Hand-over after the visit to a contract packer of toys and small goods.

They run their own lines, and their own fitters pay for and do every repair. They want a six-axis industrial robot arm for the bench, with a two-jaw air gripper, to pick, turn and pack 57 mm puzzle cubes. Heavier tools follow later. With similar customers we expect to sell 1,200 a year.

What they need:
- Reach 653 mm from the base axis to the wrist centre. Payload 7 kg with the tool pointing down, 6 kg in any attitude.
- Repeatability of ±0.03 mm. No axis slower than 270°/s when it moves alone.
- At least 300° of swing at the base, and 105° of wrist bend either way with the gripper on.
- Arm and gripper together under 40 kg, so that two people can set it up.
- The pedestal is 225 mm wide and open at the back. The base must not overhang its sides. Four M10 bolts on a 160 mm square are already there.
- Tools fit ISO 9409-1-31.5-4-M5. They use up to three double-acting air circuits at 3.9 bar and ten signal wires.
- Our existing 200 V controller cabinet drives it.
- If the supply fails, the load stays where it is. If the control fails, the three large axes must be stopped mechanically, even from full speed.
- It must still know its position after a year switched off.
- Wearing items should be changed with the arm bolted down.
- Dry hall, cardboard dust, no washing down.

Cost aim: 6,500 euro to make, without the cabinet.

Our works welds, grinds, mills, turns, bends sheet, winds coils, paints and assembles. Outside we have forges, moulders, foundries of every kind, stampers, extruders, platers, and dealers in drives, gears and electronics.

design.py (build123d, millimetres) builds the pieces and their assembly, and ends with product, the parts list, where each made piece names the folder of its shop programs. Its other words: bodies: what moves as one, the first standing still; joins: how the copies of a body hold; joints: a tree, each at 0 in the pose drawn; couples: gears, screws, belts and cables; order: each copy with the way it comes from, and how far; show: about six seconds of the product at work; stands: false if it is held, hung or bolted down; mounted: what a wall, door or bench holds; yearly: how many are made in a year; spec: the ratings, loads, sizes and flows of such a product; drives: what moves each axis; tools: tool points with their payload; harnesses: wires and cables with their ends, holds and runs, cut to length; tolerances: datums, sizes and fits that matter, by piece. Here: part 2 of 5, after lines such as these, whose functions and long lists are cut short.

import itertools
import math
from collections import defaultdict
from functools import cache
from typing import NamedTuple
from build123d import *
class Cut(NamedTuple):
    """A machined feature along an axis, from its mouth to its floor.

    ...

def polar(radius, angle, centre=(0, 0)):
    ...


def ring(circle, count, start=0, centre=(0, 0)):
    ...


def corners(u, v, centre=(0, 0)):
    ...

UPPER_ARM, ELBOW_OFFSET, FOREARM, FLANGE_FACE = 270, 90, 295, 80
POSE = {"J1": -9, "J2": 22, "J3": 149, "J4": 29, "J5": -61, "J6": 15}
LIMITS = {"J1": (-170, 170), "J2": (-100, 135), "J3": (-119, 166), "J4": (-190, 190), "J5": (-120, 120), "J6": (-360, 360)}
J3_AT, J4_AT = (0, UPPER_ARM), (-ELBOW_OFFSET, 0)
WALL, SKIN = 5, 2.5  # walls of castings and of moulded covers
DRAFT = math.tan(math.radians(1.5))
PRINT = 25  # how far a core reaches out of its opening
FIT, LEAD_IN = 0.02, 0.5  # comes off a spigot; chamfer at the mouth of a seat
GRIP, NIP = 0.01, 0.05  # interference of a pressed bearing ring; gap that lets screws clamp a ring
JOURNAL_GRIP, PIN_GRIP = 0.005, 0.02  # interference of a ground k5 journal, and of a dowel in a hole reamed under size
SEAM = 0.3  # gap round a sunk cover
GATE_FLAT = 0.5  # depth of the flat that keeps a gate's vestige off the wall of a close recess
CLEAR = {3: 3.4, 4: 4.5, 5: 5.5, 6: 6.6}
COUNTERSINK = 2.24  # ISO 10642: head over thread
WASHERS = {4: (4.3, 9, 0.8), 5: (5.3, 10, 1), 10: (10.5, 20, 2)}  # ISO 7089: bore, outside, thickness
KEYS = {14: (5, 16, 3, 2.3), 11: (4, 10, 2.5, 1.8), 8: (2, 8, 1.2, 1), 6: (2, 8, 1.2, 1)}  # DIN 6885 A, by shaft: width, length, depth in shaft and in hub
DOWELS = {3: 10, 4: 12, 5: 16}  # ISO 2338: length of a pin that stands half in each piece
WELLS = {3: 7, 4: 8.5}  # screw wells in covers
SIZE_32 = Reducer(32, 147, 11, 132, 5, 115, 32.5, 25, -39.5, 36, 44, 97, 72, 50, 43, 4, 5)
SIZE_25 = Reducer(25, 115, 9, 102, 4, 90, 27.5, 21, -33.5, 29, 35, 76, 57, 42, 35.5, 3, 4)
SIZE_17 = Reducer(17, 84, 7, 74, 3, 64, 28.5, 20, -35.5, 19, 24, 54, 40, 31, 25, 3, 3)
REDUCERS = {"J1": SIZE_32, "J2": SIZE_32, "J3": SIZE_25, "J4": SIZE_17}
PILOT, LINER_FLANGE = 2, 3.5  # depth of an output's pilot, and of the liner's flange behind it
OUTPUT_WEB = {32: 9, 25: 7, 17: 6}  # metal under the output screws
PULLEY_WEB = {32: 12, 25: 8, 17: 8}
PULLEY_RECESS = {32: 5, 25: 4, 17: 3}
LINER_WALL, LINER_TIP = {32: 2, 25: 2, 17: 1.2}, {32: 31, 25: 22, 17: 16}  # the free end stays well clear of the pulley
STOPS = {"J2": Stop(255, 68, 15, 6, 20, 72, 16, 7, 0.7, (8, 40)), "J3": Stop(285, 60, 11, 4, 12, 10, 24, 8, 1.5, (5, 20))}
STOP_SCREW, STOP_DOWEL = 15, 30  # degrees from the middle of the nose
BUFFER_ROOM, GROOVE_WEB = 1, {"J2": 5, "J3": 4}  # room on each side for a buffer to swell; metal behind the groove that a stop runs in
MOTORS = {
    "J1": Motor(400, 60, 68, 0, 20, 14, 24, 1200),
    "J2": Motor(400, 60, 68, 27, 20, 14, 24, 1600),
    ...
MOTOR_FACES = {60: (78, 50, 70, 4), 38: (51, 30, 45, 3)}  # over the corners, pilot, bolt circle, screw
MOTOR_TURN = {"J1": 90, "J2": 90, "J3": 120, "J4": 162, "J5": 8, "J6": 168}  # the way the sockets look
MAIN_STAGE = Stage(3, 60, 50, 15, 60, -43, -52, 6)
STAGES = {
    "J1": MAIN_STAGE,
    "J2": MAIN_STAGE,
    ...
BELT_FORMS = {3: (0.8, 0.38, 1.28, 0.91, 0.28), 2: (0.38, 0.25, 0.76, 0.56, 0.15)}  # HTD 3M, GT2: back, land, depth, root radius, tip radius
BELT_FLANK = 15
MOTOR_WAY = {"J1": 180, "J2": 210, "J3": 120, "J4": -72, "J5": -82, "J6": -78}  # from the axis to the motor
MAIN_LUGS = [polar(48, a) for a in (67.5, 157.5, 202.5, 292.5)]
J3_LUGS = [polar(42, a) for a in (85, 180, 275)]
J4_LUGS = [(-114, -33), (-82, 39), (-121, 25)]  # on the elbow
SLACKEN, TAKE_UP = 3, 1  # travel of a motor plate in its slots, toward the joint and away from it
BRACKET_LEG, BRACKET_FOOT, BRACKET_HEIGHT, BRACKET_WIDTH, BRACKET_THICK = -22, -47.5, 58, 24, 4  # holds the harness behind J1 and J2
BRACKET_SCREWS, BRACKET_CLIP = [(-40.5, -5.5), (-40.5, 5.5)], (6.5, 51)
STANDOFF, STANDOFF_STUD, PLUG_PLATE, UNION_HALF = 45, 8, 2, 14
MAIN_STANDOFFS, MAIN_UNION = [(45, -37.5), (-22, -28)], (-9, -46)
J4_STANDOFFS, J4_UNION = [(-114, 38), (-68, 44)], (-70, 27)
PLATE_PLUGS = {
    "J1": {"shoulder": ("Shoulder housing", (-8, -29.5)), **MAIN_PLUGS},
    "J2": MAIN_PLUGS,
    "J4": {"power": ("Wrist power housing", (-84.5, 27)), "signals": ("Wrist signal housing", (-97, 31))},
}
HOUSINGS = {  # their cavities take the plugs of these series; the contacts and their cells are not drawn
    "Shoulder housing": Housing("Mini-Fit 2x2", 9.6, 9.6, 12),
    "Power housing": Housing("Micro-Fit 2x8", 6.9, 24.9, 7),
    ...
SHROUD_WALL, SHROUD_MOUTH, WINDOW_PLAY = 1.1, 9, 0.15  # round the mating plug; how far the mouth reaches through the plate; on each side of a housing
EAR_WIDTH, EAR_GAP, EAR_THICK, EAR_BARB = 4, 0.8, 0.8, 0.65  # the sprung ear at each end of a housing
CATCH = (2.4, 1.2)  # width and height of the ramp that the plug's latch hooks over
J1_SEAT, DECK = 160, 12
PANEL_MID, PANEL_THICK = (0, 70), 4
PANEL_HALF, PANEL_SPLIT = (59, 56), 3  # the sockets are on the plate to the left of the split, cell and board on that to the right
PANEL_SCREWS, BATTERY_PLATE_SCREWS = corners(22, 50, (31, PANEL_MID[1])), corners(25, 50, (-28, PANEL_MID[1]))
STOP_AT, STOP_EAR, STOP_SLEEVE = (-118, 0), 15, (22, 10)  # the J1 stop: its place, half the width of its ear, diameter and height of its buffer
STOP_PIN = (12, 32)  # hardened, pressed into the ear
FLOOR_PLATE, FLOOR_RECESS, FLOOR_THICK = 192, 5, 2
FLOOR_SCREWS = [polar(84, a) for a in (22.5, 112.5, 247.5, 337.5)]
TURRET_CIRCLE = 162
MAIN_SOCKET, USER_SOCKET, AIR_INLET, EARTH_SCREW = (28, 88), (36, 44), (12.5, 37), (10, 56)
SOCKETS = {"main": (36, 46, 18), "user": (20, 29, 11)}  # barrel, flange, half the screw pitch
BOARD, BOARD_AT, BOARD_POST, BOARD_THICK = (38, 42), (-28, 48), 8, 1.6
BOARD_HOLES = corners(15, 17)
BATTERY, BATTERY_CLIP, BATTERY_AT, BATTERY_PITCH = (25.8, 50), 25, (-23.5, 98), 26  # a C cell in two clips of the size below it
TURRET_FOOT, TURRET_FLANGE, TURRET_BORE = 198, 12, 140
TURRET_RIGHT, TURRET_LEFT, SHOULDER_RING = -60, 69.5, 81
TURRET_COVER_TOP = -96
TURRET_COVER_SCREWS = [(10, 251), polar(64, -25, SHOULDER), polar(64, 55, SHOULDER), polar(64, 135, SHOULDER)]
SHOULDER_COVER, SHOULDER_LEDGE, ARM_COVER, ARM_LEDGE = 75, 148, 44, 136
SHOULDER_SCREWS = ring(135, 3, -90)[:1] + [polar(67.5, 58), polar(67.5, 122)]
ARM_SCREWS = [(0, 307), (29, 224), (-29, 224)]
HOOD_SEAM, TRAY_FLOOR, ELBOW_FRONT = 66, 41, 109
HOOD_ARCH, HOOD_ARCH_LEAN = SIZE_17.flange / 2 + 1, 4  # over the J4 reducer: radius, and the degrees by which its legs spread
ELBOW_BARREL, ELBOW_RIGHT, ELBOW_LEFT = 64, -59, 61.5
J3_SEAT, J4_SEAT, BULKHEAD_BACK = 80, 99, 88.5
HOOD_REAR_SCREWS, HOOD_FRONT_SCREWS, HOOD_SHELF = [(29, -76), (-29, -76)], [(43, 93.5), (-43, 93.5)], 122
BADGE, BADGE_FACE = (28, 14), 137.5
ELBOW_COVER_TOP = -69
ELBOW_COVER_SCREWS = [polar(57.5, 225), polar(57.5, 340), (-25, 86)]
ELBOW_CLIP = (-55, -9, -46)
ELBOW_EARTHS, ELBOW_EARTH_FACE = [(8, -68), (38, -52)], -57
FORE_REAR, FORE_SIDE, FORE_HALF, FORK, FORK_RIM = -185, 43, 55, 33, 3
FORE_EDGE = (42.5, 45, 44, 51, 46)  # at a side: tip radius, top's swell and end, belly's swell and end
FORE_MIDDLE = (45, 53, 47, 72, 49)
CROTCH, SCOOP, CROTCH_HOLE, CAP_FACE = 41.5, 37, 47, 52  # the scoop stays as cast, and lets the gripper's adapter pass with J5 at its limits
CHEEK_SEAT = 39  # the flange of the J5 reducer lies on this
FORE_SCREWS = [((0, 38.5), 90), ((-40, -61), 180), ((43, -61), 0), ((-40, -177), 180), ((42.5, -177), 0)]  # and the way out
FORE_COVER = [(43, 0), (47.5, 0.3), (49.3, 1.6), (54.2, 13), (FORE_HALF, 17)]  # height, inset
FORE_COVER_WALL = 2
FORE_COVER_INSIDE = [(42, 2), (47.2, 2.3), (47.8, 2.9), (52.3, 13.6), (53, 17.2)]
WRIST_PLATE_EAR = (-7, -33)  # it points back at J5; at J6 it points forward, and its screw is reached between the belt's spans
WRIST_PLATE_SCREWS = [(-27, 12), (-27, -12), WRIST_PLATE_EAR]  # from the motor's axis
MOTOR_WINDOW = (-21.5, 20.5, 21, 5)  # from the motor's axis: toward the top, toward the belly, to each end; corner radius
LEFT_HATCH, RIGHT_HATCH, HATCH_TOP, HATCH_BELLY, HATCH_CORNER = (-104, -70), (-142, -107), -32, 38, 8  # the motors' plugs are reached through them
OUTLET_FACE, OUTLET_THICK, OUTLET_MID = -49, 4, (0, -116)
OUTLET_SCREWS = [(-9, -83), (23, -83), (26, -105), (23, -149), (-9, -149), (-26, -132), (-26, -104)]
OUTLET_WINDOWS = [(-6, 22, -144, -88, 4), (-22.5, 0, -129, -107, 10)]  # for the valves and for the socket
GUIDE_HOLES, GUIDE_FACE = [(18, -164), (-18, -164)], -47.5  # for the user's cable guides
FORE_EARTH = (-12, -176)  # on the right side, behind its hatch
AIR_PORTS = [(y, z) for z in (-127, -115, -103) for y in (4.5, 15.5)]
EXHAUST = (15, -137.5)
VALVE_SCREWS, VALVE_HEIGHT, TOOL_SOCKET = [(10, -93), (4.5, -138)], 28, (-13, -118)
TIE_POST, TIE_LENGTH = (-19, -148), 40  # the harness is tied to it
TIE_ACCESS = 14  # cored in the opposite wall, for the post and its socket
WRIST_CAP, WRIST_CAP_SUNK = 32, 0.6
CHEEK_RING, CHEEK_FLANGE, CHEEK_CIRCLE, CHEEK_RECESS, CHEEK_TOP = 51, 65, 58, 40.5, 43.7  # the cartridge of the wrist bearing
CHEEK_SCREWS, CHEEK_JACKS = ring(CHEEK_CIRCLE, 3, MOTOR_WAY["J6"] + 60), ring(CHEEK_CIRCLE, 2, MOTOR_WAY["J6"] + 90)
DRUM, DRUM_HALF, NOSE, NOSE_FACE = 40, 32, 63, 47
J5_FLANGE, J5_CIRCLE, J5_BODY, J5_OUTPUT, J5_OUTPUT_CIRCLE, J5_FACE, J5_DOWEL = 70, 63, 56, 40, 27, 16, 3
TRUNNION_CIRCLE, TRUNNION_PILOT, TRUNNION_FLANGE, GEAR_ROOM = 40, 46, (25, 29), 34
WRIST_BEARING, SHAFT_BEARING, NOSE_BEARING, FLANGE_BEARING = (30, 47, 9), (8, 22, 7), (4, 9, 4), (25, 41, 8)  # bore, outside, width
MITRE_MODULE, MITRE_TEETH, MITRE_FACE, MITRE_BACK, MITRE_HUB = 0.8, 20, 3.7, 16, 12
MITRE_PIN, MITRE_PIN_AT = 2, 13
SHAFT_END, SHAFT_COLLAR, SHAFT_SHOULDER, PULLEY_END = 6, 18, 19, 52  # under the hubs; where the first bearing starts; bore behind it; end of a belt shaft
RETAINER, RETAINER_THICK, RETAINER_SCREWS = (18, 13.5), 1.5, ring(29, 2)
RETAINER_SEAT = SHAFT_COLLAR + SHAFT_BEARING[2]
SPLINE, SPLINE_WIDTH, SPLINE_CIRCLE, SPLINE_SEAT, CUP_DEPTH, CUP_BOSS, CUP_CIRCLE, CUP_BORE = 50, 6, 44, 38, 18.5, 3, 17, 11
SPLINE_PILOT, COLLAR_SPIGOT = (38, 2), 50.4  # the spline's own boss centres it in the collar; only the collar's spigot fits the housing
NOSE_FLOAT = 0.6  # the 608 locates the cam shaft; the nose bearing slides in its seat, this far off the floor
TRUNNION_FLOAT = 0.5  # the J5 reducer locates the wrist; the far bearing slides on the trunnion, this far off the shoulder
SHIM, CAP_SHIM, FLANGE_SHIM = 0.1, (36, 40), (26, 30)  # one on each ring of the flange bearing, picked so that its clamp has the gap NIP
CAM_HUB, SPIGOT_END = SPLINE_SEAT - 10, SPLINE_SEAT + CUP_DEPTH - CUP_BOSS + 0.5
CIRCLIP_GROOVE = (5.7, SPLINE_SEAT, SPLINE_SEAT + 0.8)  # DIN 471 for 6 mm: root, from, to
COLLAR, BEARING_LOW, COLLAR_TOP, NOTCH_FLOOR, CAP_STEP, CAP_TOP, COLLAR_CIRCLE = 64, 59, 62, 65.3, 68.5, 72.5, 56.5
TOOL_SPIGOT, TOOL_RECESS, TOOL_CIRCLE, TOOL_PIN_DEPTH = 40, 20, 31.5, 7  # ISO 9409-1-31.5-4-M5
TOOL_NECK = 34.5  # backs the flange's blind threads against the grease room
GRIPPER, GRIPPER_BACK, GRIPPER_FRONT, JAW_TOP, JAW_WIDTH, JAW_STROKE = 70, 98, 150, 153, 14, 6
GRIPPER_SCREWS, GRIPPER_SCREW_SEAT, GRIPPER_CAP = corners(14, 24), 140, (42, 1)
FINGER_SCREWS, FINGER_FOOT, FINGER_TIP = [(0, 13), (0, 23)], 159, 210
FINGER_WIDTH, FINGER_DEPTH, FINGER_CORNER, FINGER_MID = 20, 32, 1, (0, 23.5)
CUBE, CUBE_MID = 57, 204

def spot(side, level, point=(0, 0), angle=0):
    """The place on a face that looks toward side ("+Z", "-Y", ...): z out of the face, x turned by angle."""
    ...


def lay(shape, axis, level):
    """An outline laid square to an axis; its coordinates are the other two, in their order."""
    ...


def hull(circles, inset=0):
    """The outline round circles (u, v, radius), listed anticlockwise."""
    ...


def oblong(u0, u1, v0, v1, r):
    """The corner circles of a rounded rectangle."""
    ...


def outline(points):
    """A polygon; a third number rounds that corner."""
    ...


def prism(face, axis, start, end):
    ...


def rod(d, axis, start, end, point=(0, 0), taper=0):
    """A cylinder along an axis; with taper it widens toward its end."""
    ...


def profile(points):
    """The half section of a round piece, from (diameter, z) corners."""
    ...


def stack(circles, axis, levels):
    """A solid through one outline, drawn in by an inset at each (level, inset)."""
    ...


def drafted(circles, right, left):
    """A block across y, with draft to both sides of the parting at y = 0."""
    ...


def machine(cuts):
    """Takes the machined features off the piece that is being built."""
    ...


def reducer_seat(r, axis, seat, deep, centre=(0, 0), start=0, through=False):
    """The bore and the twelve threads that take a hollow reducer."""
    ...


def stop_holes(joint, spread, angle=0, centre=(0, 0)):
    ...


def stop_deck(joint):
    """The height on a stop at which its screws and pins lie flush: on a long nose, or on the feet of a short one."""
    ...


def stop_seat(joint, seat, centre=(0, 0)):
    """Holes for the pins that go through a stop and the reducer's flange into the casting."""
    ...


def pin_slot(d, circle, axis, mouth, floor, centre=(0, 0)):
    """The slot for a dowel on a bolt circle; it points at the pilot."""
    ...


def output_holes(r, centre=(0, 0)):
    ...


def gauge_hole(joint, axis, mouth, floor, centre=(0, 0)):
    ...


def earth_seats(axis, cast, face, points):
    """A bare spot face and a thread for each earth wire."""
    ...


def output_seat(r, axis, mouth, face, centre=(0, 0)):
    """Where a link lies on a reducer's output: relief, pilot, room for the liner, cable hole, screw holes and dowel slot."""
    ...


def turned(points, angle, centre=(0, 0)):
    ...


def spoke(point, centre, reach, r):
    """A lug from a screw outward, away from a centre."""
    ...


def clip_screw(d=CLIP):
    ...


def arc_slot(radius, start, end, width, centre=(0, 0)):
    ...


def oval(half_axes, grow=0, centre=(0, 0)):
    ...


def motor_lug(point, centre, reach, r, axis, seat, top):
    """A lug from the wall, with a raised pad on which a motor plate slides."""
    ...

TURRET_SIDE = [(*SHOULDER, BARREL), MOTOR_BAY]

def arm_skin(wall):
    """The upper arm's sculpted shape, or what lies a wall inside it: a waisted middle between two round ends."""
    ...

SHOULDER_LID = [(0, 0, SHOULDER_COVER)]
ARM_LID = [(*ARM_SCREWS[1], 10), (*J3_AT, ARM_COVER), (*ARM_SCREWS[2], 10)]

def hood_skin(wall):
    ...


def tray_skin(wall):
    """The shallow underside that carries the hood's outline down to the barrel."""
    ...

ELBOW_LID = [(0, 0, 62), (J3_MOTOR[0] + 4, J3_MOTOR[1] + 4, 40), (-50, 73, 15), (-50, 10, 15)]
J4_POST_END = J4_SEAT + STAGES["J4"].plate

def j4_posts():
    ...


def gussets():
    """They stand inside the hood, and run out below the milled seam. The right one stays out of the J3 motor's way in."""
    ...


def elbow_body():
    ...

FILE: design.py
@cache
def elbow_room():
    lug = J3_SEAT + STAGES["J3"].plate
    x, y, z = ELBOW_CLIP
    with BuildPart() as room:
        add(tray_skin(4))
        split(bisect_by=Plane.XY.offset(BULKHEAD_BACK), keep=Keep.BOTTOM)
        add(prism(hull(oblong(-150, -HOOD_SEAM - 12, -60, 60, 5)), "Z", J4_POST_END - 12, BULKHEAD_BACK))
        add(j4_posts(), mode=Mode.SUBTRACT)
        add(prism(hull(ELBOW_LID, 4), "Y", ELBOW_RIGHT + 7, 55.5))
        add(prism(hull(ELBOW_LID, 6), "Y", ELBOW_RIGHT - PRINT, ELBOW_RIGHT + 7))
        add(rod(SIZE_25.body - 4, "Y", 50, J3_SEAT + PRINT))
        add(rod(SIZE_17.body - 4, "Z", 80, ELBOW_FRONT + PRINT, J4_AT))
        add(rod(SIZE_17.flange - 2, "Z", J4_SEAT + 1.5, ELBOW_FRONT + PRINT, J4_AT))
        add(prism(hull(oblong(-150, -HOOD_SEAM, -66, 66, 5)), "Z", J4_SEAT + 1.5, ELBOW_FRONT + PRINT))
        add(gussets(), mode=Mode.SUBTRACT)
        for point in turned(J3_LUGS, MOTOR_WAY["J3"]):
            add(motor_lug(point, (0, 0), 56, 6, "Y", lug, 57), mode=Mode.SUBTRACT)
        add([rod(10, "Y", ELBOW_RIGHT - PRINT, ELBOW_RIGHT + 12, p) for p in ELBOW_COVER_SCREWS], mode=Mode.SUBTRACT)
        add([rod(13, "X", -HOOD_SEAM - 1.5, -40, p) for p in HOOD_REAR_SCREWS], mode=Mode.SUBTRACT)
        add([rod(12, "X", ELBOW_EARTH_FACE - 1.5, -43, p) for p in ELBOW_EARTHS], mode=Mode.SUBTRACT)
        add(prism(hull([(y, z, 6), (y, z - clip_screw(), 6)]), "X", x - 1.5, -43), mode=Mode.SUBTRACT)
    return room.part


def elbow_cuts():
    lug = J3_SEAT + STAGES["J3"].plate
    x, y, z = ELBOW_CLIP
    return [
        *reducer_seat(SIZE_25, "Y", J3_SEAT, SIZE_25.depth + 1),
        stop_seat("J3", J3_SEAT),
        Cut("recess", "Y", lug - 3, lug, 102),
        Cut("tap", "Y", ELBOW_RIGHT, ELBOW_RIGHT + 7, 3, ELBOW_COVER_SCREWS),
        Cut("recess", "Z", ELBOW_FRONT, J4_SEAT, SIZE_17.flange + 2, [J4_AT]),
        *reducer_seat(SIZE_17, "Z", J4_SEAT, J4_SEAT - BULKHEAD_BACK, J4_AT, MOTOR_WAY["J4"]),
        gauge_hole("J4", "Z", J4_SEAT, BULKHEAD_BACK - 1, J4_AT),
        Cut("recess", "X", -135, -HOOD_SHELF, 17, HOOD_FRONT_SCREWS),
        Cut("pocket", "X", x - 2, x, hull([(y, z, 6.5), (y, z - clip_screw(), 6.5)])),
        Cut("pocket", "X", -130, -HOOD_SEAM - 8, hull(oblong(-60, 60, J4_POST_END - 23, J4_POST_END, 11))),
        *earth_seats("X", ELBOW_EARTH_FACE - 2, ELBOW_EARTH_FACE, ELBOW_EARTHS),
        Cut("tap", "X", -HOOD_SHELF, 9 - HOOD_SHELF, 4, HOOD_FRONT_SCREWS),
        Cut("tap", "X", -HOOD_SEAM, 9 - HOOD_SEAM, 4, HOOD_REAR_SCREWS),
        Cut("tap", "X", x, x + 7, 4, [(y, z - clip_screw())]),
        Cut("tap", "Z", J4_POST_END, J4_POST_END + 9, 4, J4_LUGS),
        Cut("tap", "Y", lug, lug + 9, 4, turned(J3_LUGS, MOTOR_WAY["J3"])),
    ]


def make_elbow_housing():
    with BuildPart() as housing:
        add(elbow_body())
        add(elbow_room(), mode=Mode.SUBTRACT)
        machine(elbow_cuts())
    return housing.part


def fore_side(y, sizes=FORE_EDGE, inset=0, rear=FORE_REAR):
    """The forearm's outline seen from the side: a round tip, a nearly straight top and a belly."""
    tip, top, top_end, belly, belly_end = (v - inset for v in sizes)
    flank = lambda way, swell, end: Edge.make_bezier(*((way * x, y, z) for x, z in ((tip, 0), (tip, -25), (swell, -70), (swell, -150), (end, rear))))
    return Wire([Edge.make_three_point_arc((tip, y, 0), (0, y, tip), (-tip, y, 0)), flank(-1, top, top_end),
                 Edge.make_line((-top_end, y, rear), (belly_end, y, rear)), flank(1, belly, belly_end)])


def fork_gap(wall):
    """The room in which the wrist swings to both limits."""
    reach = (SCOOP + wall) / math.cos(math.radians(LIMITS["J5"][1] - 90))
    low = -reach - 80 * math.tan(math.radians(LIMITS["J5"][1] - 90))
    with BuildPart() as gap:
        add(prism(outline([(80, 65), (-80, 65), (-80, low), (0, 2 - reach), (80, low)]), "Y", -FORK - wall, FORK + wall))
        fillet([e for e in gap.edges() if abs(e.center().Y) > 1 and abs(abs(e.center().X) - 40) < 1], 12)
        add(rod(2 * (CROTCH + wall), "Y", -FORK - wall, FORK + wall))
    return gap.part


def wrist_motor(joint):
    return polar(STAGES[joint].centres, MOTOR_WAY[joint])


def motor_window(joint):
    (x, z), (top, belly, half, corner) = wrist_motor(joint), MOTOR_WINDOW
    return x + top, x + belly, z - half, z + half, corner


def right_opening():
    """The J6 motor's window runs on into the room for the J5 brake and encoder, and into the hatch over that encoder's plugs."""
    (top5, belly5, rear5, _, r), (top6, belly6, rear6, front6, _), (rear, front) = motor_window("J5"), motor_window("J6"), RIGHT_HATCH
    hatch = [(top6, front, 3), (HATCH_TOP, front, HATCH_CORNER), (HATCH_TOP, rear, HATCH_CORNER), (top5, rear, 3)]
    return outline([(belly6, front6, r), (top6, front6, r), *hatch, (top5, rear5, r), (belly5, rear5, r), (belly6, rear6)])


def wrist_plate_edge():
    return [*oblong(-33, 21, -21, 21, 5), (*WRIST_PLATE_EAR, 6.5)]


FORE_WEB = J4_SEAT + SIZE_17.face + OUTPUT_WEB[17] - FOREARM


@cache
def forearm_body():
    with BuildPart() as body:
        add(Solid.make_loft([fore_side(-FORE_SIDE), fore_side(0, FORE_MIDDLE), fore_side(FORE_SIDE)]))
        add(drafted(oblong(OUTLET_FACE - 3, -40, OUTLET_MID[1] - 39, OUTLET_MID[1] + 39, 2), -31, 31))
        whole, gap = body.part, fork_gap(0)
        add(gap, mode=Mode.SUBTRACT)
        fillet(new_edges(whole, gap, combined=body.part), FORK_RIM)
    return body.part


@cache
def forearm_room():
    with BuildPart() as room:
        add(Solid.make_loft([fore_side(y, sizes, WALL, FORE_WEB + 1.5) for y, sizes in ((-FORE_SIDE, FORE_EDGE), (0, FORE_MIDDLE), (FORE_SIDE, FORE_EDGE))]))
        add(prism(hull(oblong(-70, 70, 0.5 - FORK, FORK - 0.5, 1)), "Z", -200, -CAP_FACE - 7), mode=Mode.INTERSECT)
        add(fork_gap(WALL), mode=Mode.SUBTRACT)
        for way, opening in ((1, hull(oblong(*motor_window("J5")))), (1, hull(oblong(HATCH_TOP, HATCH_BELLY, *LEFT_HATCH, HATCH_CORNER))), (-1, right_opening())):
            add(prism(opening, "Y", way * 28, way * (FORE_SIDE + PRINT)))
        add(rod(TIE_ACCESS, "Y", 28, FORE_SIDE + WALL, TIE_POST))
        add([rod(9, "X", OUTLET_FACE - 5, OUTLET_FACE + 11, p) for p in OUTLET_SCREWS + GUIDE_HOLES], mode=Mode.SUBTRACT)
        add([prism(hull(oblong(*window)), "X", OUTLET_FACE - PRINT, -35) for window in OUTLET_WINDOWS])
        add(rod(CROTCH_HOLE - 4, "Z", -65, -25))
        add(rod(SIZE_17.bore - 4, "Z", FORE_REAR, FORE_WEB + 2))
        add(rod(SIZE_17.body - 2, "Z", FORE_REAR - PRINT, FORE_REAR + 5))
    return room.part


def forearm_cuts():
    cuts = output_seat(SIZE_17, "Z", FORE_REAR, J4_SEAT + SIZE_17.face - FOREARM)
    cuts += [
        Cut("recess", "Y", FORE_SIDE, CHEEK_SEAT, J5_FLANGE + 0.6),
        Cut("seat", "Y", CHEEK_SEAT, FORK - 0.5, J5_BODY + 0.2),  # the reducer lines up with the far bearing before it is tightened
        Cut("tap through", "Y", CHEEK_SEAT, FORK, 3, ring(J5_CIRCLE, 8, MOTOR_WAY["J5"] + 22.5)),
        Cut("tap", "Y", -FORE_SIDE, 7.5 - FORE_SIDE, 4, [FORE_EARTH]),
        Cut("recess", "Y", -FORE_SIDE, -CHEEK_RECESS, CHEEK_FLANGE + 0.6),
        Cut("seat", "Y", -CHEEK_RECESS, 0.5 - FORK, CHEEK_RING),
        Cut("tap through", "Y", -CHEEK_RECESS, -FORK, 3, CHEEK_SCREWS),
        gauge_hole("J4", "Z", FORE_REAR, FORE_REAR + 6),
        gauge_hole("J5", "Y", -FORE_SIDE, 1 - FORK),
        Cut("tap through", "Y", -FORE_SIDE, 0.5 - FORK, 4, [TIE_POST]),
    ]
    for joint, way in (("J5", 1), ("J6", -1)):
        x, z = wrist_motor(joint)
        side, seat = way * FORE_SIDE, way * (STAGES[joint].plate - STAGES[joint].thick)
        cuts += [
            Cut("pocket", "Y", side, seat, hull([(x + u, z + way * v, r) for u, v, r in wrist_plate_edge()][::way], -TAKE_UP - 0.5)),
            Cut("tap", "Y", seat, way * (FORK - 2), 4, [(x + u, z + way * v) for u, v in WRIST_PLATE_SCREWS]),
            Cut("tap", "Y", side, side - way * 6.5, 3, [p for p, _ in FORE_SCREWS]),
        ]
    return cuts + [
        Cut("counterbore", "Z", -30, -62, CROTCH_HOLE),  # a 250 mm driver reaches the J4 screws through this
        Cut("counterbore", "Z", FORE_WEB + 2, FORE_WEB, CROTCH_HOLE - 1),  # their seat
        Cut("face", "X", OUTLET_FACE - 4, OUTLET_FACE, hull(oblong(-42, 42, OUTLET_MID[1] - 40, OUTLET_MID[1] + 40, 11))),
        Cut("tap", "X", OUTLET_FACE, OUTLET_FACE + 7, 3, OUTLET_SCREWS),
        Cut("counterbore", "X", OUTLET_FACE - 2, GUIDE_FACE, 7, GUIDE_HOLES),
        Cut("tap", "X", GUIDE_FACE, GUIDE_FACE + 6, 3, GUIDE_HOLES),
    ]


def make_forearm():
    with BuildPart() as forearm:
        add(forearm_body())
        add(forearm_room(), mode=Mode.SUBTRACT)
        machine(forearm_cuts())
    return forearm.part


@cache
def wrist_body():
    with BuildPart() as body:
        add([Rot(0, 90, 0) * rod(2 * DRUM, "Y", -DRUM, DRUM), rod(NOSE, "Z", 0, NOSE_FACE)])
        fillet(body.edges().filter_by(GeomType.BSPLINE), 4)
        add(rod(4 * DRUM, "Y", -DRUM_HALF, DRUM_HALF), mode=Mode.INTERSECT)
    return body.part


@cache
def wrist_room():
    with BuildPart() as room:
        add(rod(2 * (DRUM - 6), "Y", -15, J5_FACE - 8))
        split(bisect_by=Plane.XY.offset(SHAFT_COLLAR - 3.5), keep=Keep.BOTTOM)
        fillet(room.edges(), 3)
        add([rod(SPLINE - 4, "Z", SPLINE_SEAT - SPLINE_WIDTH, NOSE_FACE + PRINT), rod(SHAFT_SHOULDER - 4, "Z", 0, NOSE_FACE)])
        add([rod(GEAR_ROOM - 4, "Y", -DRUM_HALF - PRINT, J5_FACE - 6), rod(14, "Y", 0, DRUM_HALF), rod(J5_BODY - 3, "Y", J5_FACE + 3, DRUM_HALF + PRINT)])
    return room.part


def retainer_edge(grow=0):
    long, wide = (half + grow for half in RETAINER)
    return hull([(*p, wide) for p in ring(2 * (long - wide), 2)])


def wrist_cuts():
    floor, back = RETAINER_SEAT - NIP, -TRUNNION_FLANGE[0]
    heads = SPLINE_SEAT - SPLINE_WIDTH - 2.2
    return [
        Cut("recess", "Y", DRUM_HALF, J5_FACE + 1.5, J5_BODY + 1),
        Cut("seat", "Y", J5_FACE + 1.5, J5_FACE, J5_OUTPUT),
        Cut("drill", "Y", J5_FACE, J5_FACE - 6, CLEAR[3], ring(J5_OUTPUT_CIRCLE, 8, 22.5)),
        pin_slot(J5_DOWEL, J5_OUTPUT_CIRCLE, "Y", J5_FACE, J5_FACE - 6),
        Cut("seat", "Y", -DRUM_HALF, back, TRUNNION_PILOT),
        gauge_hole("J5", "Y", -DRUM_HALF, 6 - DRUM_HALF),
        Cut("recess", "Y", back, J5_FACE - 4, GEAR_ROOM),
        Cut("tap", "Y", back, back + 7, 3, ring(TRUNNION_CIRCLE, 4, 45)),
        Cut("seat", "Z", NOSE_FACE, heads, COLLAR_SPIGOT),
        Cut("pocket", "Z", heads, floor, retainer_edge(0.5)),
        Cut("recess", "Z", floor, 13, SHAFT_SHOULDER),
        Cut("seat", "Z", floor, SHAFT_COLLAR, SHAFT_BEARING[1]),
        Cut("tap", "Z", NOSE_FACE, NOSE_FACE - 8, 3, ring(COLLAR_CIRCLE, 6)),
        Cut("tap", "Z", floor, floor - 6, 3, RETAINER_SCREWS),
    ]


def make_wrist_housing():
    with BuildPart() as housing:
        add(wrist_body())
        add(wrist_room(), mode=Mode.SUBTRACT)
        machine(wrist_cuts())
    return housing.part


# ================================================================ Moulded covers: each is an outside and a hollow
def screw_wells(outside, hollow, axis, seat, top, size, wells):
    """Sinks a well for each screw into the outside and stands its boss in the hollow. A well is a list of circles."""
    way = math.copysign(1, top - seat)
    floor, spread = seat + way * SKIN, abs(top - seat) * DRAFT / 2
    for well in wells:
        outside -= stack(well, axis, [(floor, 0), (top, -spread)])
        outside -= rod(CLEAR[size], axis, seat, floor + way, well[0][:2], DRAFT)
        hollow -= stack(well, axis, [(seat, -1.8), (top, -1.8 - spread)])
    return outside, hollow


def sunk(points, size):
    return [[(*p, WELLS[size] / 2)] for p in points]


def notch(point, way, size):
    """A well that opens toward the cover's rim."""
    return [(*point, WELLS[size] / 2), (*polar(12, way, point), WELLS[size] / 2 + 1)]


def cup(circles, inset, seat, top, radius):
    """A drafted cover across y with a round edge."""
    with BuildPart() as body:
        extrude(lay(hull(circles, inset), "Y", seat), abs(top - seat), dir=(0, -1, 0), taper=3)
        fillet(body.edges().group_by(Axis.Y)[0], radius)
    return body.part


@cache
def turret_cover_halves():
    outside = cup(TURRET_SIDE, 1.6, TURRET_RIGHT, TURRET_COVER_TOP, 16)
    hollow = cup(TURRET_SIDE, 1.6 + SKIN, TURRET_RIGHT + 1, TURRET_COVER_TOP + SKIN, 16 - SKIN)
    wells = [notch(p, way, 4) for p, way in zip(TURRET_COVER_SCREWS, (265, -25, 55, 135))]
    return screw_wells(outside, hollow, "Y", TURRET_RIGHT, TURRET_COVER_TOP - 2, 4, wells)


@cache
def elbow_cover_halves():
    outside = cup(ELBOW_LID, 0, ELBOW_RIGHT, ELBOW_COVER_TOP, 6)
    hollow = cup(ELBOW_LID, SKIN, ELBOW_RIGHT + 1, ELBOW_COVER_TOP + SKIN, 6 - SKIN)
    wells = [notch(p, way, 3) for p, way in zip(ELBOW_COVER_SCREWS, (225, 340, 90))]
    return screw_wells(outside, hollow, "Y", ELBOW_RIGHT, ELBOW_COVER_TOP - 2, 3, wells)

def gate_flat(shape, reach, pull, parting):
    """Takes a drafted flat off the +x side of a moulding."""
    return shape.split(Plane(spot(pull, parting, (reach - GATE_FLAT, 0)).position, z_dir=spot(pull, int(pull[0] + "1") * DRAFT / 2, (1, 0)).position), Keep.BOTTOM)


def arm_lid(circles, ledge, size, wells, turn=0):
    outside = arm_skin(0) & stack(circles, "Y", [(ledge, 0), (ledge + 25, 0.4)])
    crown, rim = arm_skin(SKIN), Rot(0, turn, 0) * stack(circles, "Y", [(ledge - 1, 2.2), (ledge + 25, 2.7)])
    with BuildPart() as hollow:
        add(crown)
        add(rim, mode=Mode.INTERSECT)
        fillet(new_edges(crown, rim, combined=hollow.part), SKIN / 2)
    return screw_wells(gate_flat(outside, max(x + r for x, _, r in circles), "+Y", ledge), hollow.part, "Y", ledge, ledge + 25, size, wells)


@cache
def shoulder_cover_halves():
    return arm_lid(SHOULDER_LID, SHOULDER_LEDGE, 4, sunk(SHOULDER_SCREWS, 4), turn=-90)


@cache
def arm_cover_halves():
    return arm_lid(ARM_LID, ARM_LEDGE, 3, sunk(ARM_SCREWS, 3))


def hood_arch():
    """The opening in the hood's front wall."""
    leg = 50
    spread = leg * math.sin(math.radians(HOOD_ARCH_LEAN))
    return prism(hull([(*J4_AT, HOOD_ARCH), (*polar(leg, 0, J4_AT), HOOD_ARCH + spread)]), "Z", J4_SEAT + 3, ELBOW_FRONT + PRINT)


@cache
def hood_halves():
    front = lambda z: Plane((-HOOD_SEAM, 0, z), z_dir=(-DRAFT / 2, 0, 1))
    with BuildPart() as outside:
        add(hood_skin(0))
        split(bisect_by=front(ELBOW_FRONT - 0.1), keep=Keep.BOTTOM)
        add(Solid.make_loft([lay(oval(BADGE, 3), "X", 4 - BADGE_FACE), lay(oval(BADGE, 0.5), "X", -BADGE_FACE)]))
    with BuildPart() as hollow:
        add(hood_skin(SKIN))
        split(bisect_by=front(ELBOW_FRONT - SKIN), keep=Keep.BOTTOM)
        fillet([e for e in hollow.faces().sort_by(Axis.Z)[-1].edges() if e.center().X < -HOOD_SEAM], SKIN / 2)
        add(hood_arch())
    halves = screw_wells(outside.part, hollow.part, "X", -HOOD_SEAM, -140, 4, sunk(HOOD_REAR_SCREWS, 4))
    return screw_wells(*halves, "X", -HOOD_SHELF, -140, 4, sunk(HOOD_FRONT_SCREWS, 4))


@cache
def forearm_cover_halves(way):
    shell = lambda levels, wall: Solid.make_loft([fore_side(way * y, inset=i, rear=FORE_REAR + wall + (y - FORE_SIDE) / 12) for y, i in levels], ruled=True)
    outside = shell(FORE_COVER, 0)
    if way < 0:
        outside -= rod(WRIST_CAP + 0.4, "Y", WRIST_CAP_SUNK - FORE_HALF, -FORE_HALF - 1, taper=0.1)
    with BuildPart() as hollow:
        add(shell(FORE_COVER_INSIDE, FORE_COVER_WALL))
        fillet([e for e in hollow.faces().sort_by(Axis.Z)[0].edges() if way * e.center().Y > FORE_SIDE], FORE_COVER_WALL / 2)
    return screw_wells(outside, hollow.part, "Y", way * FORE_SIDE, way * 57, 3, [notch(p, out, 3) for p, out in FORE_SCREWS])


def cover(outside, hollow):
    with BuildPart() as shell:
        add(outside)
        add(hollow, mode=Mode.SUBTRACT)
    return shell.part


def make_turret_cover():
    return cover(*turret_cover_halves())


def make_shoulder_cover():
    return cover(*shoulder_cover_halves())


def make_arm_cover():
    return cover(*arm_cover_halves())


def make_elbow_cover():
    return cover(*elbow_cover_halves())


def make_hood():
    return cover(*hood_halves())


def make_left_forearm_cover():
    return cover(*forearm_cover_halves(1))


def make_right_forearm_cover():
    return cover(*forearm_cover_halves(-1))


# ================================================================ Turned and milled pieces
class Turned(NamedTuple):
    """A round piece: (diameter, z) corners of its outside and its bore, both upward, and what the mill adds."""

    outside: list
    inside: list
    cuts: list = ()


def steps(z, *lands, edge=0.3):
    """Corners from z through lands of (diameter, up to z), with every outer corner chamfered; a negative edge is for bores."""
    points = []
    for k, (d, top) in enumerate(lands):
        below, above = (d and (not 0 <= n < len(lands) or (d - lands[n][0]) / edge > 5.5) for n in (k - 1, k + 1))
        points += [(d - 2 * edge, z), (d, z + abs(edge))] if below else [(d, z)]
        points += [(d, top - abs(edge)), (d - 2 * edge, top)] if above else [(d, top)]
        z = top
    return points


def bores(z, *lands):
    return steps(z, *lands, edge=-0.3)


def lathe(piece):
    bore = piece.inside or [(0, piece.outside[0][1]), (0, piece.outside[-1][1])]
    with BuildPart() as part:
        revolve(profile(piece.outside + bore[::-1]), Axis.Z)
        machine(piece.cuts)
    return part.part


def turntable():
    r, face = SIZE_32, J1_SEAT + SIZE_32.face
    low, web, top = face - PILOT, face + OUTPUT_WEB[32], TURRET_FOOT + 3
    return Turned(
        steps(low, (118, face + 3), (176, TURRET_FOOT), (TURRET_BORE - 5 * FIT, top), edge=0.5),
        bores(low, (r.output, face), (r.shaft + 10, face + LINER_FLANGE), (r.bore, web), (128, top)),
        [
            Cut("drill", "Z", web, face, CLEAR[r.screw], output_holes(r)),
            pin_slot(r.dowel, r.output_circle, "Z", web, face - 1),
            gauge_hole("J1", "Z", web, low - 0.5),
            Cut("drill", "Z", TURRET_FOOT, face + 3, CLEAR[6], ring(TURRET_CIRCLE, 8, -POSE["J1"])),
        ],
    )


def make_turntable():
    return lathe(turntable())


def pulley_size(stage, teeth):
    return teeth * stage.pitch / math.pi - 2 * BELT_FORMS[stage.pitch][1]


def tooth_gaps(stage, teeth, start, end):
    """The gaps of a round-tooth pulley: a round root, straight flanks and rounded tips."""
    _, _, depth, root, tip = BELT_FORMS[stage.pitch]
    rim, flank, normal = pulley_size(stage, teeth) / 2, Vector(polar(1, BELT_FLANK)), Vector(polar(1, BELT_FLANK + 90))
    foot = Vector(rim - depth + root, 0) + normal * root
    beside = foot + normal * tip
    centre = beside + flank * (math.sqrt((rim - tip) ** 2 - beside.dot(normal) ** 2) - beside.dot(flank))
    half = [foot, centre - normal * tip, centre + (centre.normalized() - normal).normalized() * tip, centre.normalized() * rim]
    gap = [(p.X, -p.Y) for p in half[::-1]] + [(rim - depth, 0)] + [(p.X, p.Y) for p in half] + [polar(rim, 180 / teeth)]
    gaps, edges = [turned(gap, 90 + 360 * (k + 0.5) / teeth) for k in range(teeth)], []
    for p, following in zip(gaps, gaps[1:] + gaps[:1]):
        edges += [Edge.make_three_point_arc(*arc) for arc in (p[0:3], p[3:6], p[6:9], [*p[8:], following[0]])] + [Edge.make_line(*p[2:4]), Edge.make_line(*p[5:7])]
    return Cut("teeth", "Z", start, end, Face(Wire.make_circle(rim + 0.5), [Wire(edges)]))


def hollow_pulley(joint):
    r, stage = REDUCERS[joint], STAGES[joint]
    low, top, size = r.tail - PULLEY_WEB[r.frame], r.tail + PULLEY_RECESS[r.frame], pulley_size(stage, stage.teeth)
    return Turned(
        [(size - 2, low), (size, low + 1), *steps(low, (size, top))[2:]],  # the belt slides on over the chamfer
        bores(low, (r.bore, r.tail), (r.hub, top)),
        [Cut("drill", "Z", low, r.tail, CLEAR[r.hub_screw], ring(r.hub_circle, 6)), tooth_gaps(stage, stage.teeth, low, top)],
    )


def make_main_pulley():
    return lathe(hollow_pulley("J1"))


def make_j3_pulley():
    return lathe(hollow_pulley("J3"))


def make_j4_pulley():
    return lathe(hollow_pulley("J4"))


def liner_end(joint):
    return STAGES[joint].plate - STAGES[joint].thick - 2


def liner(joint):
    """The tube that keeps the harness off the spinning hollow shaft; its rim is shut in between reducer and link, and its neck lines the link's hole."""
    r, end = REDUCERS[joint], liner_end(joint)
    under, top, wide, walls = r.face + 1.7, r.face + LINER_FLANGE, r.shaft + 9.6, 2 * LINER_WALL[r.frame]
    root, tip, lip = r.bore - 1.4, LINER_TIP[r.frame], r.face + OUTPUT_WEB[r.frame] + 0.5
    corner, neck = walls / 4, r.bore - walls / 2  # the round at the neck's foot ends inside the link's hole
    return Turned(
        [(tip, end), (root, under, corner), (wide - 4, under, corner), (wide - 4, r.face), (wide, r.face), (wide, top), (neck, top, corner), (neck - 0.2, lip)],
        [(tip - walls + 1, end), (tip - walls, end + 0.5), (root - walls, lip - 0.6), (root - walls + 1.2, lip)],
    )


def liner_halves(joint):
    """Its outside, and the core that draws out of its wide end."""
    piece = liner(joint)
    wide, top = max(piece.outside)
    hollow = lathe(Turned(piece.inside[1:], []))
    return gate_flat(lathe(piece) + hollow, wide / 2, "-Z", top), hollow


def make_main_liner():
    return cover(*liner_halves("J1"))


def make_j3_liner():
    return cover(*liner_halves("J3"))


def make_j4_liner():
    return cover(*liner_halves("J4"))


def stop_steps(joint):
    """What is milled off a stop on each side of its nose."""
    stop, radius = STOPS[joint], REDUCERS[joint].circle / 2
    step = Rot(0, 0, stop.nose / 2) * hull(oblong(radius - 19, radius + 16, 0, 44, 7.5))
    return [Cut("pocket", "Z", stop.height, stop.foot, face) for face in (step, step.mirror(Plane.XZ))]


def stop_blank(joint):
    stop = STOPS[joint]
    return Plate(stop.height, arc_slot(REDUCERS[joint].circle / 2, -stop.span / 2, stop.span / 2, stop.width))


def stop_cuts(joint):
    return stop_steps(joint) + [Cut("ream", "Z", stop_deck(joint), -1, STOPS[joint].dowel[0] - PIN_GRIP, stop_holes(joint, STOP_DOWEL))]


def stop_block(joint):
    screw, blank = REDUCERS[joint].screw, stop_blank(joint)
    with BuildPart() as block:
        add(prism(blank.edge, "Z", 0, blank.thick))
        machine(stop_cuts(joint))
        with Locations([(*p, stop_deck(joint)) for p in stop_holes(joint, STOP_SCREW)]):
            CounterSinkHole(CLEAR[screw] / 2, COUNTERSINK * screw / 2, counter_sink_angle=90)
    return block.part


def make_j2_stop():
    return stop_block("J2")


def make_j3_stop():
    return stop_block("J3")


def stop_buffer(joint):
    """Hard urethane, 70 Shore D. It is squeezed by a third of its length before it fills the groove.

    The two pads on a side of J2 stop the arm with its gripper from top speed (32 J) within 4 degrees; the castings stay clear for 6.
    """
    stop, radius = STOPS[joint], REDUCERS[joint].circle / 2
    width = stop.width - 2 * BUFFER_ROOM
    bar = arc_slot(radius, -stop.buffer, stop.buffer - math.degrees(width / 2 / radius), width)
    with BuildPart() as buffer:
        extrude(bar.split(Plane.ZX), stop.buffer_thick, taper=0.5)
    return buffer.part


def j1_buffer():
    """A sleeve of the same urethane, which the turret's lug meets 0.7 degrees past each limit.

    It holds the drive's peak (2.2 kN), and takes 10 J, a third of top speed stretched out, below the 12 kN that lug and seat bear.
    From faster moves the controller brakes the axis ahead of the limit.
    """
    (outside, height), bore = STOP_SLEEVE, STOP_PIN[0] + 2 * FIT
    return Turned([(outside, 0), (outside - 0.2, height - 0.5), (outside - 1.2, height)], [(bore + 0.2, 0), (bore, height)])


def make_j1_buffer():
    return lathe(j1_buffer())


def make_j2_buffer():
    return stop_buffer("J2")


def make_j3_buffer():
    return stop_buffer("J3")


def trunnion():
    (bore, _, width), (_, seat, small) = WRIST_BEARING, SHAFT_BEARING
    (low, high), end = TRUNNION_FLANGE, FORK + 0.5 + width
    return Turned(
        steps(SHAFT_COLLAR, (seat + 6, low), (TRUNNION_PILOT - FIT, high), (bore + 3, FORK + 0.5 - TRUNNION_FLOAT), (bore - GRIP, end)),
        bores(SHAFT_COLLAR, (seat - GRIP, SHAFT_COLLAR + small), (SHAFT_SHOULDER, FORE_SIDE - 1 - small), (seat - GRIP, end)),
        [Cut("drill", "Z", high, low, CLEAR[3], ring(TRUNNION_CIRCLE, 4, 45))],
    )


def make_trunnion():
    return lathe(trunnion())


def cheek_ring():
    """Two M3 screws in its jack threads draw it, with the bearing, off the trunnion."""
    (_, seat, width), low = WRIST_BEARING, FORK + 0.5
    return Turned(
        steps(low, (CHEEK_RING - FIT, CHEEK_RECESS), (CHEEK_FLANGE, CHEEK_TOP)),
        bores(low, (seat - GRIP, low + width), (seat - 4, CHEEK_TOP)),
        [Cut("drill", "Z", CHEEK_TOP, CHEEK_RECESS, CLEAR[3], CHEEK_SCREWS), Cut("tap through", "Z", CHEEK_TOP, CHEEK_RECESS, 3, CHEEK_JACKS)],
    )


def make_cheek_ring():
    return lathe(cheek_ring())


def key_middle(shaft, hub_top):
    return hub_top - 1 - KEYS[shaft][1] / 2


def key_seat(shaft, hub_top):
    """The closed keyway in a shaft, on its +y side."""
    width, length, deep, _ = KEYS[shaft]
    return Cut("pocket", "Y", shaft / 2, shaft / 2 - deep, hull([(*p, width / 2) for p in ring(length - width, 2, 90, (0, key_middle(shaft, hub_top)))]))


def keyway(bore, low, top):
    """The keyway through a hub."""
    width, _, _, deep = KEYS[bore]
    return Cut("pocket", "Z", top, low, outline([(-width / 2, 0), (width / 2, 0), (width / 2, bore / 2 + deep), (-width / 2, bore / 2 + deep)]))


def wrist_shaft(journal, hub_top, *ends):
    """A shaft from a pinned mitre gear to a keyed pulley or cam; its collar takes the gear's thrust to the first bearing."""
    outside = steps(7, (SHAFT_END, MITRE_BACK), (11, SHAFT_COLLAR), journal, *ends)
    return Turned(outside, [], [key_seat(SHAFT_END, hub_top), Cut("drill", "Y", SHAFT_END / 2, -SHAFT_END / 2, MITRE_PIN, [(0, MITRE_PIN_AT)])])


def cross_shaft():
    return wrist_shaft((SHAFT_BEARING[0], FORE_SIDE - 1.2), PULLEY_END, (SHAFT_END, PULLEY_END))


def cam_journals():
    """Diameter and ends of the two ground bearing seats."""
    nose, _, width = NOSE_BEARING
    return [(SHAFT_BEARING[0] + JOURNAL_GRIP, SHAFT_COLLAR, CAM_HUB - 0.2), (nose + JOURNAL_GRIP, SPIGOT_END, SPIGOT_END + width)]


def cam_shaft(stock=0):
    """It runs in the housing behind its gear, and with its nose in the tool flange, so the wave generator lies between the bearings."""
    root, z0, z1 = CIRCLIP_GROOVE
    journal, nose = [(d + stock, top) for d, _, top in cam_journals()]
    shaft = wrist_shaft(journal, SPLINE_SEAT, (SHAFT_END, SPLINE_SEAT + 4), (NOSE_BEARING[0] + 1.2, SPIGOT_END), nose)
    groove = [(SHAFT_END, z0), (root, z0), (root, z1), (SHAFT_END, z1)]
    return shaft._replace(outside=sorted(shaft.outside + groove, key=lambda corner: corner[1]))


def make_cross_shaft():
    return lathe(cross_shaft())


def make_cam_shaft():
    return lathe(cam_shaft())


COLLAR_GROOVE = (COLLAR_SPIGOT - 1.6, 43.7, 45)  # for the O-ring: root, from, to


def collar():
    """Its spigot and the bore that takes the spline's pilot are turned in one chucking."""
    (root, z0, z1), spigot = COLLAR_GROOVE, COLLAR_SPIGOT - FIT
    outside = steps(SPLINE_SEAT, (spigot, NOSE_FACE), (COLLAR, COLLAR_TOP))
    return Turned(
        outside[:2] + [(spigot, z0), (root, z0), (root, z1), (spigot, z1)] + outside[2:],
        bores(SPLINE_SEAT, (SPLINE_PILOT[0], BEARING_LOW), (FLANGE_BEARING[1], COLLAR_TOP)),
        [Cut("tap", "Z", SPLINE_SEAT, SPLINE_SEAT + 5, 3, ring(SPLINE_CIRCLE, 6)), Cut("drill", "Z", NOSE_FACE, COLLAR_TOP, CLEAR[3], ring(COLLAR_CIRCLE, 6))],
    )


def make_collar():
    return lathe(collar())


def bearing_cap():
    """A gauge plate on the flange's own pin is pinned to it to set J6 to zero."""
    notches = [Cut("pocket", "Z", CAP_STEP, NOTCH_FLOOR, hull(spoke(p, (0, 0), 36, 3))) for p in ring(COLLAR_CIRCLE, 6)]
    return Turned(
        steps(COLLAR_TOP + NIP, (COLLAR, CAP_STEP), (50, CAP_TOP)),
        bores(COLLAR_TOP + NIP, (FLANGE_BEARING[1], BEARING_LOW + FLANGE_BEARING[2] + SHIM), (35.5, CAP_STEP), (47, CAP_TOP)),
        [*notches, Cut("drill", "Z", NOTCH_FLOOR, COLLAR_TOP, CLEAR[3], ring(COLLAR_CIRCLE, 6)), gauge_hole("J6", "Z", CAP_STEP, COLLAR_TOP - 1)],
    )


def make_bearing_cap():
    return lathe(bearing_cap())


def clamp_ring():
    low = SPLINE_SEAT + CUP_DEPTH
    return Turned(steps(low, (30, BEARING_LOW)), bores(low, (CUP_BORE, BEARING_LOW)), [Cut("drill", "Z", BEARING_LOW, low, CLEAR[3], ring(CUP_CIRCLE, 6))])


def make_clamp_ring():
    return lathe(clamp_ring())


def tool_flange():
    (bore, _, width), (_, seat, small), low = FLANGE_BEARING, NOSE_BEARING, SPIGOT_END
    floor, shoulder = low + small + NOSE_FLOAT, BEARING_LOW + width + SHIM
    return Turned(  # the face is ISO 9409-1-31.5-4-M5
        steps(low, (CUP_BORE - FIT, BEARING_LOW + NIP), (bore, shoulder), (30, shoulder + 1), (TOOL_NECK, CAP_STEP + 0.7), (TOOL_SPIGOT, FLANGE_FACE)),
        bores(low, (seat, floor), (seat - 1, floor + 0.5), (0, FLANGE_FACE - 6), (TOOL_RECESS, FLANGE_FACE)),
        [
            Cut("tap", "Z", FLANGE_FACE, FLANGE_FACE - 8, 5, ring(TOOL_CIRCLE, 4, 45)),
            Cut("ream", "Z", FLANGE_FACE, FLANGE_FACE - TOOL_PIN_DEPTH, 5, ring(TOOL_CIRCLE, 1)),
            Cut("tap", "Z", BEARING_LOW, BEARING_LOW + 7.5, 3, ring(CUP_CIRCLE, 6)),
            Cut("drill", "X", -TOOL_SPIGOT / 2, 4 - TOOL_SPIGOT / 2, 3, [(0, FLANGE_FACE - 3.5)]),
        ],
    )


def make_tool_flange():
    return lathe(tool_flange())


def adapter():
    """Thick enough for the air elbows to pass the forearm with J5 at its limits."""
    screws = ring(TOOL_CIRCLE, 4, 45)
    return Turned(
        steps(FLANGE_FACE - 4, (TOOL_RECESS - FIT, FLANGE_FACE), (GRIPPER, GRIPPER_BACK), (30 - FIT, GRIPPER_BACK + 2), edge=0.5),
        [],
        [
            Cut("counterbore", "Z", GRIPPER_BACK + 2, FLANGE_FACE + 5.5, 10, screws),
            Cut("drill", "Z", FLANGE_FACE + 5.5, FLANGE_FACE, CLEAR[5], screws),
            pin_slot(5, TOOL_CIRCLE, "Z", FLANGE_FACE, FLANGE_FACE + DOWELS[5] - TOOL_PIN_DEPTH + 1),
            Cut("tap", "Z", GRIPPER_BACK, GRIPPER_BACK - 11, 5, GRIPPER_SCREWS),
        ],
    )


def make_adapter():
    return lathe(adapter())


def wrist_cap():
    return Turned([(WRIST_CAP, 0), *steps(0, (WRIST_CAP, 2))[2:]], bores(0, (0, 0.8), (WRIST_CAP - 10, 2)))


def make_wrist_cap():
    return lathe(wrist_cap())


def finger_bar():
    return prism(outline([(*p, FINGER_CORNER) for p in corners(FINGER_WIDTH / 2, FINGER_DEPTH / 2, FINGER_MID)]), "Z", JAW_TOP - 2, FINGER_TIP)


def finger_cuts():
    return [
        Cut("face", "Y", FINGER_MID[1] - FINGER_DEPTH / 2, CUBE / 2, hull(oblong(-22, 22, FINGER_FOOT, FINGER_TIP + 2, 11))),
        Cut("face", "Z", JAW_TOP - 2, JAW_TOP, outline(corners(JAW_WIDTH / 2 + FIT, 24, FINGER_MID))),
        Cut("drill", "Z", JAW_TOP, FINGER_FOOT, CLEAR[5], FINGER_SCREWS),
    ]


def make_finger():
    with BuildPart() as finger:
        add(finger_bar())
        machine(finger_cuts())
    return finger.part


# ================================================================ Plates, each on z = 0
class Plate(NamedTuple):
    """A flat piece: its outline, the openings in it, and its tapped holes by size."""

    thick: float
    edge: Face
    openings: list = ()
    threads: dict = {}


def discs(d, points=((0, 0),)):
    return [hull([(*p, d / 2)]) for p in points]


def slots(size, points, way=0, slacken=SLACKEN):
    return [hull([(*polar(travel, way, p), CLEAR[size] / 2) for travel in (slacken, -TAKE_UP)]) for p in points]


def belt_window(bore, span):
    """The opening round a reducer's axis. Both spans of the belt are seen and reached through it."""
    x, y = span
    return hull([(0, 0, bore / 2), (x, -y, bore / 2 - x), (x, y, bore / 2 - x)])


def sheet(plate):
    with BuildPart() as part:
        with BuildSketch():
            add(plate.edge)
            for opening in plate.openings:
                add(opening, mode=Mode.SUBTRACT)
        extrude(amount=plate.thick)
        for size, points in plate.threads.items():
            with Locations(points):
                Hole(size / 2)
    return part.part


def motor_screws(joint, centre=(0, 0)):
    return ring(MOTOR_FACES[MOTORS[joint].frame][2], 4, 45 + MOTOR_TURN[joint], centre)


def main_motor_plate():
    motor = (MAIN_STAGE.centres, 0)
    a, b, c, d = MAIN_LUGS
    edge = hull([(motor[0] + 24, -24, 6.5), (motor[0] + 24, 24, 6.5), (*a, 8), (*b, 8), (*c, 8), (*d, 8)])
    openings = [belt_window(57, (21.5, 27)), *discs(50.4, [motor]), *slots(5, MAIN_LUGS)]
    return Plate(MAIN_STAGE.thick, edge, openings, {4: motor_screws("J1", motor) + BRACKET_SCREWS + MAIN_STANDOFFS})


def make_main_motor_plate():
    return sheet(main_motor_plate())


def make_cable_bracket():
    t = BRACKET_THICK
    side = [(BRACKET_FOOT, 0), (BRACKET_LEG, 0, 2 * t), (BRACKET_LEG, BRACKET_HEIGHT), (BRACKET_LEG - t, BRACKET_HEIGHT), (BRACKET_LEG - t, t, t), (BRACKET_FOOT, t)]
    with BuildPart() as bracket:
        extrude(lay(outline(side), "Y", 0), BRACKET_WIDTH / 2, both=True)
        fillet(bracket.edges().filter_by(Axis.Z).group_by(Axis.X)[0] + bracket.edges().filter_by(Axis.X).group_by(Axis.Z)[-1], t)
        machine([Cut("drill", "Z", t, 0, CLEAR[4], BRACKET_SCREWS), Cut("tap through", "X", BRACKET_LEG, BRACKET_LEG - t, 4, [BRACKET_CLIP])])
    return bracket.part


def j3_motor_plate():
    motor = (STAGES["J3"].centres, 0)
    screws = motor_screws("J3", motor)[1:]
    edge = hull([(*p, 4) for p in screws] + [(*p, 8) for p in J3_LUGS])
    return Plate(STAGES["J3"].thick, edge, [belt_window(48, (18, 22)), *discs(50.4, [motor]), *slots(4, J3_LUGS)], {4: screws})


def make_j3_motor_plate():
    return sheet(j3_motor_plate())


def on_j4_plate(points):
    """Points of the elbow, in the coordinates of the J4 motor plate."""
    return turned([(x - J4_AT[0], y) for x, y in points], -MOTOR_WAY["J4"])


def j4_motor_plate():
    motor = (STAGES["J4"].centres, 0)
    lugs, standoffs, screws = on_j4_plate(J4_LUGS), on_j4_plate(J4_STANDOFFS), motor_screws("J4", motor)
    edge = hull([(*screws[1], 3.2), (*screws[2], 3.2), (*screws[3], 3.2), (*standoffs[1], 5.5), (*standoffs[0], 7), (*lugs[2], 7), (*lugs[0], 11)])
    return Plate(STAGES["J4"].thick, edge, discs(23) + discs(30.3, [motor]) + slots(4, lugs), {3: screws, 4: standoffs})


def make_j4_motor_plate():
    return sheet(j4_motor_plate())


def wrist_motor_plate():
    openings = discs(30.3) + discs(CLEAR[3], ring(MOTOR_FACES[38][2], 4, 45)) + slots(4, WRIST_PLATE_SCREWS, 90, TAKE_UP)
    return Plate(STAGES["J5"].thick, hull(wrist_plate_edge()), openings)


def make_wrist_motor_plate():
    return sheet(wrist_motor_plate())


def plug_window(housing, at):
    """The panel cut-out of a housing: its shroud, a slot for each ear, and a notch that lets the catch through one way round."""
    x, y = (size / 2 + SHROUD_WALL for size in (housing.width, housing.length))
    notch, ear = (x + CATCH[1], CATCH[0] / 2), (EAR_WIDTH / 2, y + EAR_GAP + EAR_THICK)
    side = [(u + WINDOW_PLAY, v + WINDOW_PLAY) for u, v in (notch, (x, notch[1]), (x, y), (ear[0], y), ear)]
    half = side + [(-u, v) for u, v in side[:1:-1]]
    return Pos(at) * outline(half + [(u, -v) for u, v in half[::-1]])


def plug_plate(edge, standoffs, union, plugs):
    windows = [plug_window(HOUSINGS[name], at) for name, at in plugs.values()]
    return Plate(PLUG_PLATE, edge, discs(CLEAR[4], standoffs) + discs(10.3, [union]) + windows)


def main_plug_plate():
    edge = outline([(50, -32.5, 3), (27, -32.5, 2), (27, -18.5, 3), (-27, -18.5, 3), (-27, -36, 3), (-16, -57.5, 3), (24, -57, 3), (50, -43, 3)])
    return plug_plate(edge, MAIN_STANDOFFS, MAIN_UNION, PLATE_PLUGS["J1"])


def make_main_plug_plate():
    return sheet(main_plug_plate())


def j4_plug_plate():
    edge = hull([(*J4_STANDOFFS[1], 5), (-101, 44, 4), (*J4_STANDOFFS[0], 4.5), (-100, 18.5, 4), (-66, 20, 4)])
    return plug_plate(edge, J4_STANDOFFS, J4_UNION, PLATE_PLUGS["J4"])


def make_j4_plug_plate():
    return sheet(j4_plug_plate())


def bottom_plate():
    return Plate(FLOOR_THICK, discs(FLOOR_PLATE)[0], discs(CLEAR[4], FLOOR_SCREWS))


def make_bottom_plate():
    return sheet(bottom_plate())


BOARD_POSTS = [(BOARD_AT[0] + u, BOARD_AT[1] + v) for u, v in BOARD_HOLES]
BATTERY_SCREWS = ring(BATTERY_PITCH, 2, 0, (BATTERY_AT[0], BATTERY_AT[1] - clip_screw(BATTERY_CLIP)))
SOCKET_SCREWS = [p for name, at in (("main", MAIN_SOCKET), ("user", USER_SOCKET)) for p in corners(SOCKETS[name][2], SOCKETS[name][2], at)]


def rear_plate(way):
    """The outline of the plate on one side of the split."""
    (half, high), (_, mid), seam = PANEL_HALF, PANEL_MID, PANEL_SPLIT + way * SEAM / 2
    return outline([(seam, mid - way * high, 1), (way * half, mid - way * high, 6), (way * half, mid + way * high, 6), (seam, mid + way * high, 1)])


def connector_plate():
    openings = discs(CLEAR[4], PANEL_SCREWS) + discs(SOCKETS["main"][0] + 0.5, [MAIN_SOCKET]) + discs(SOCKETS["user"][0] + 0.5, [USER_SOCKET])
    return Plate(PANEL_THICK, rear_plate(1), openings, {3: SOCKET_SCREWS, 4: [EARTH_SCREW], 12: [AIR_INLET]})


def make_connector_plate():
    return sheet(connector_plate())


def battery_plate():
    """Four screws free it on the installed robot. It comes out with cell and board on a service loop, and the sockets stay in place."""
    return Plate(PANEL_THICK, rear_plate(-1), discs(CLEAR[4], BATTERY_PLATE_SCREWS), {3: BOARD_POSTS, 4: BATTERY_SCREWS})


def make_battery_plate():
    return sheet(battery_plate())

def retainer():
    return Plate(RETAINER_THICK, retainer_edge(), discs(SHAFT_SHOULDER) + discs(CLEAR[3], RETAINER_SCREWS))


def make_retainer():
    return sheet(retainer())


def outlet_plate():
    """It follows the two windows under it, with an ear for each screw."""
    with BuildSketch(mode=Mode.PRIVATE) as shape:
        add([hull(oblong(*window), -2.5) for window in OUTLET_WINDOWS])
        add([hull(spoke(p, OUTLET_MID, 10, 4.5)) for p in OUTLET_SCREWS])
    return Plate(OUTLET_THICK, shape.face(), discs(CLEAR[3], OUTLET_SCREWS + VALVE_SCREWS), {5: [*AIR_PORTS, EXHAUST], 16: [TOOL_SOCKET]})


def make_outlet_plate():
    return sheet(outlet_plate())


def badge():
    return Plate(0.6, Face(oval(BADGE)))


def make_badge():
    return sheet(badge())


def rating_plate():
    return Plate(0.6, hull(oblong(-14, 14, -35, 35, 2)))


def make_rating_plate():
    return sheet(rating_plate())


# ================================================================ Bought units
def washer(bore, outside, z0, z1):
    return lathe(Turned([(outside, z0), (outside, z1)], [(bore, z0), (bore, z1)]))


def make_washer(size):
    bore, outside, thick = WASHERS[size]
    return washer(bore, outside, 0, thick)
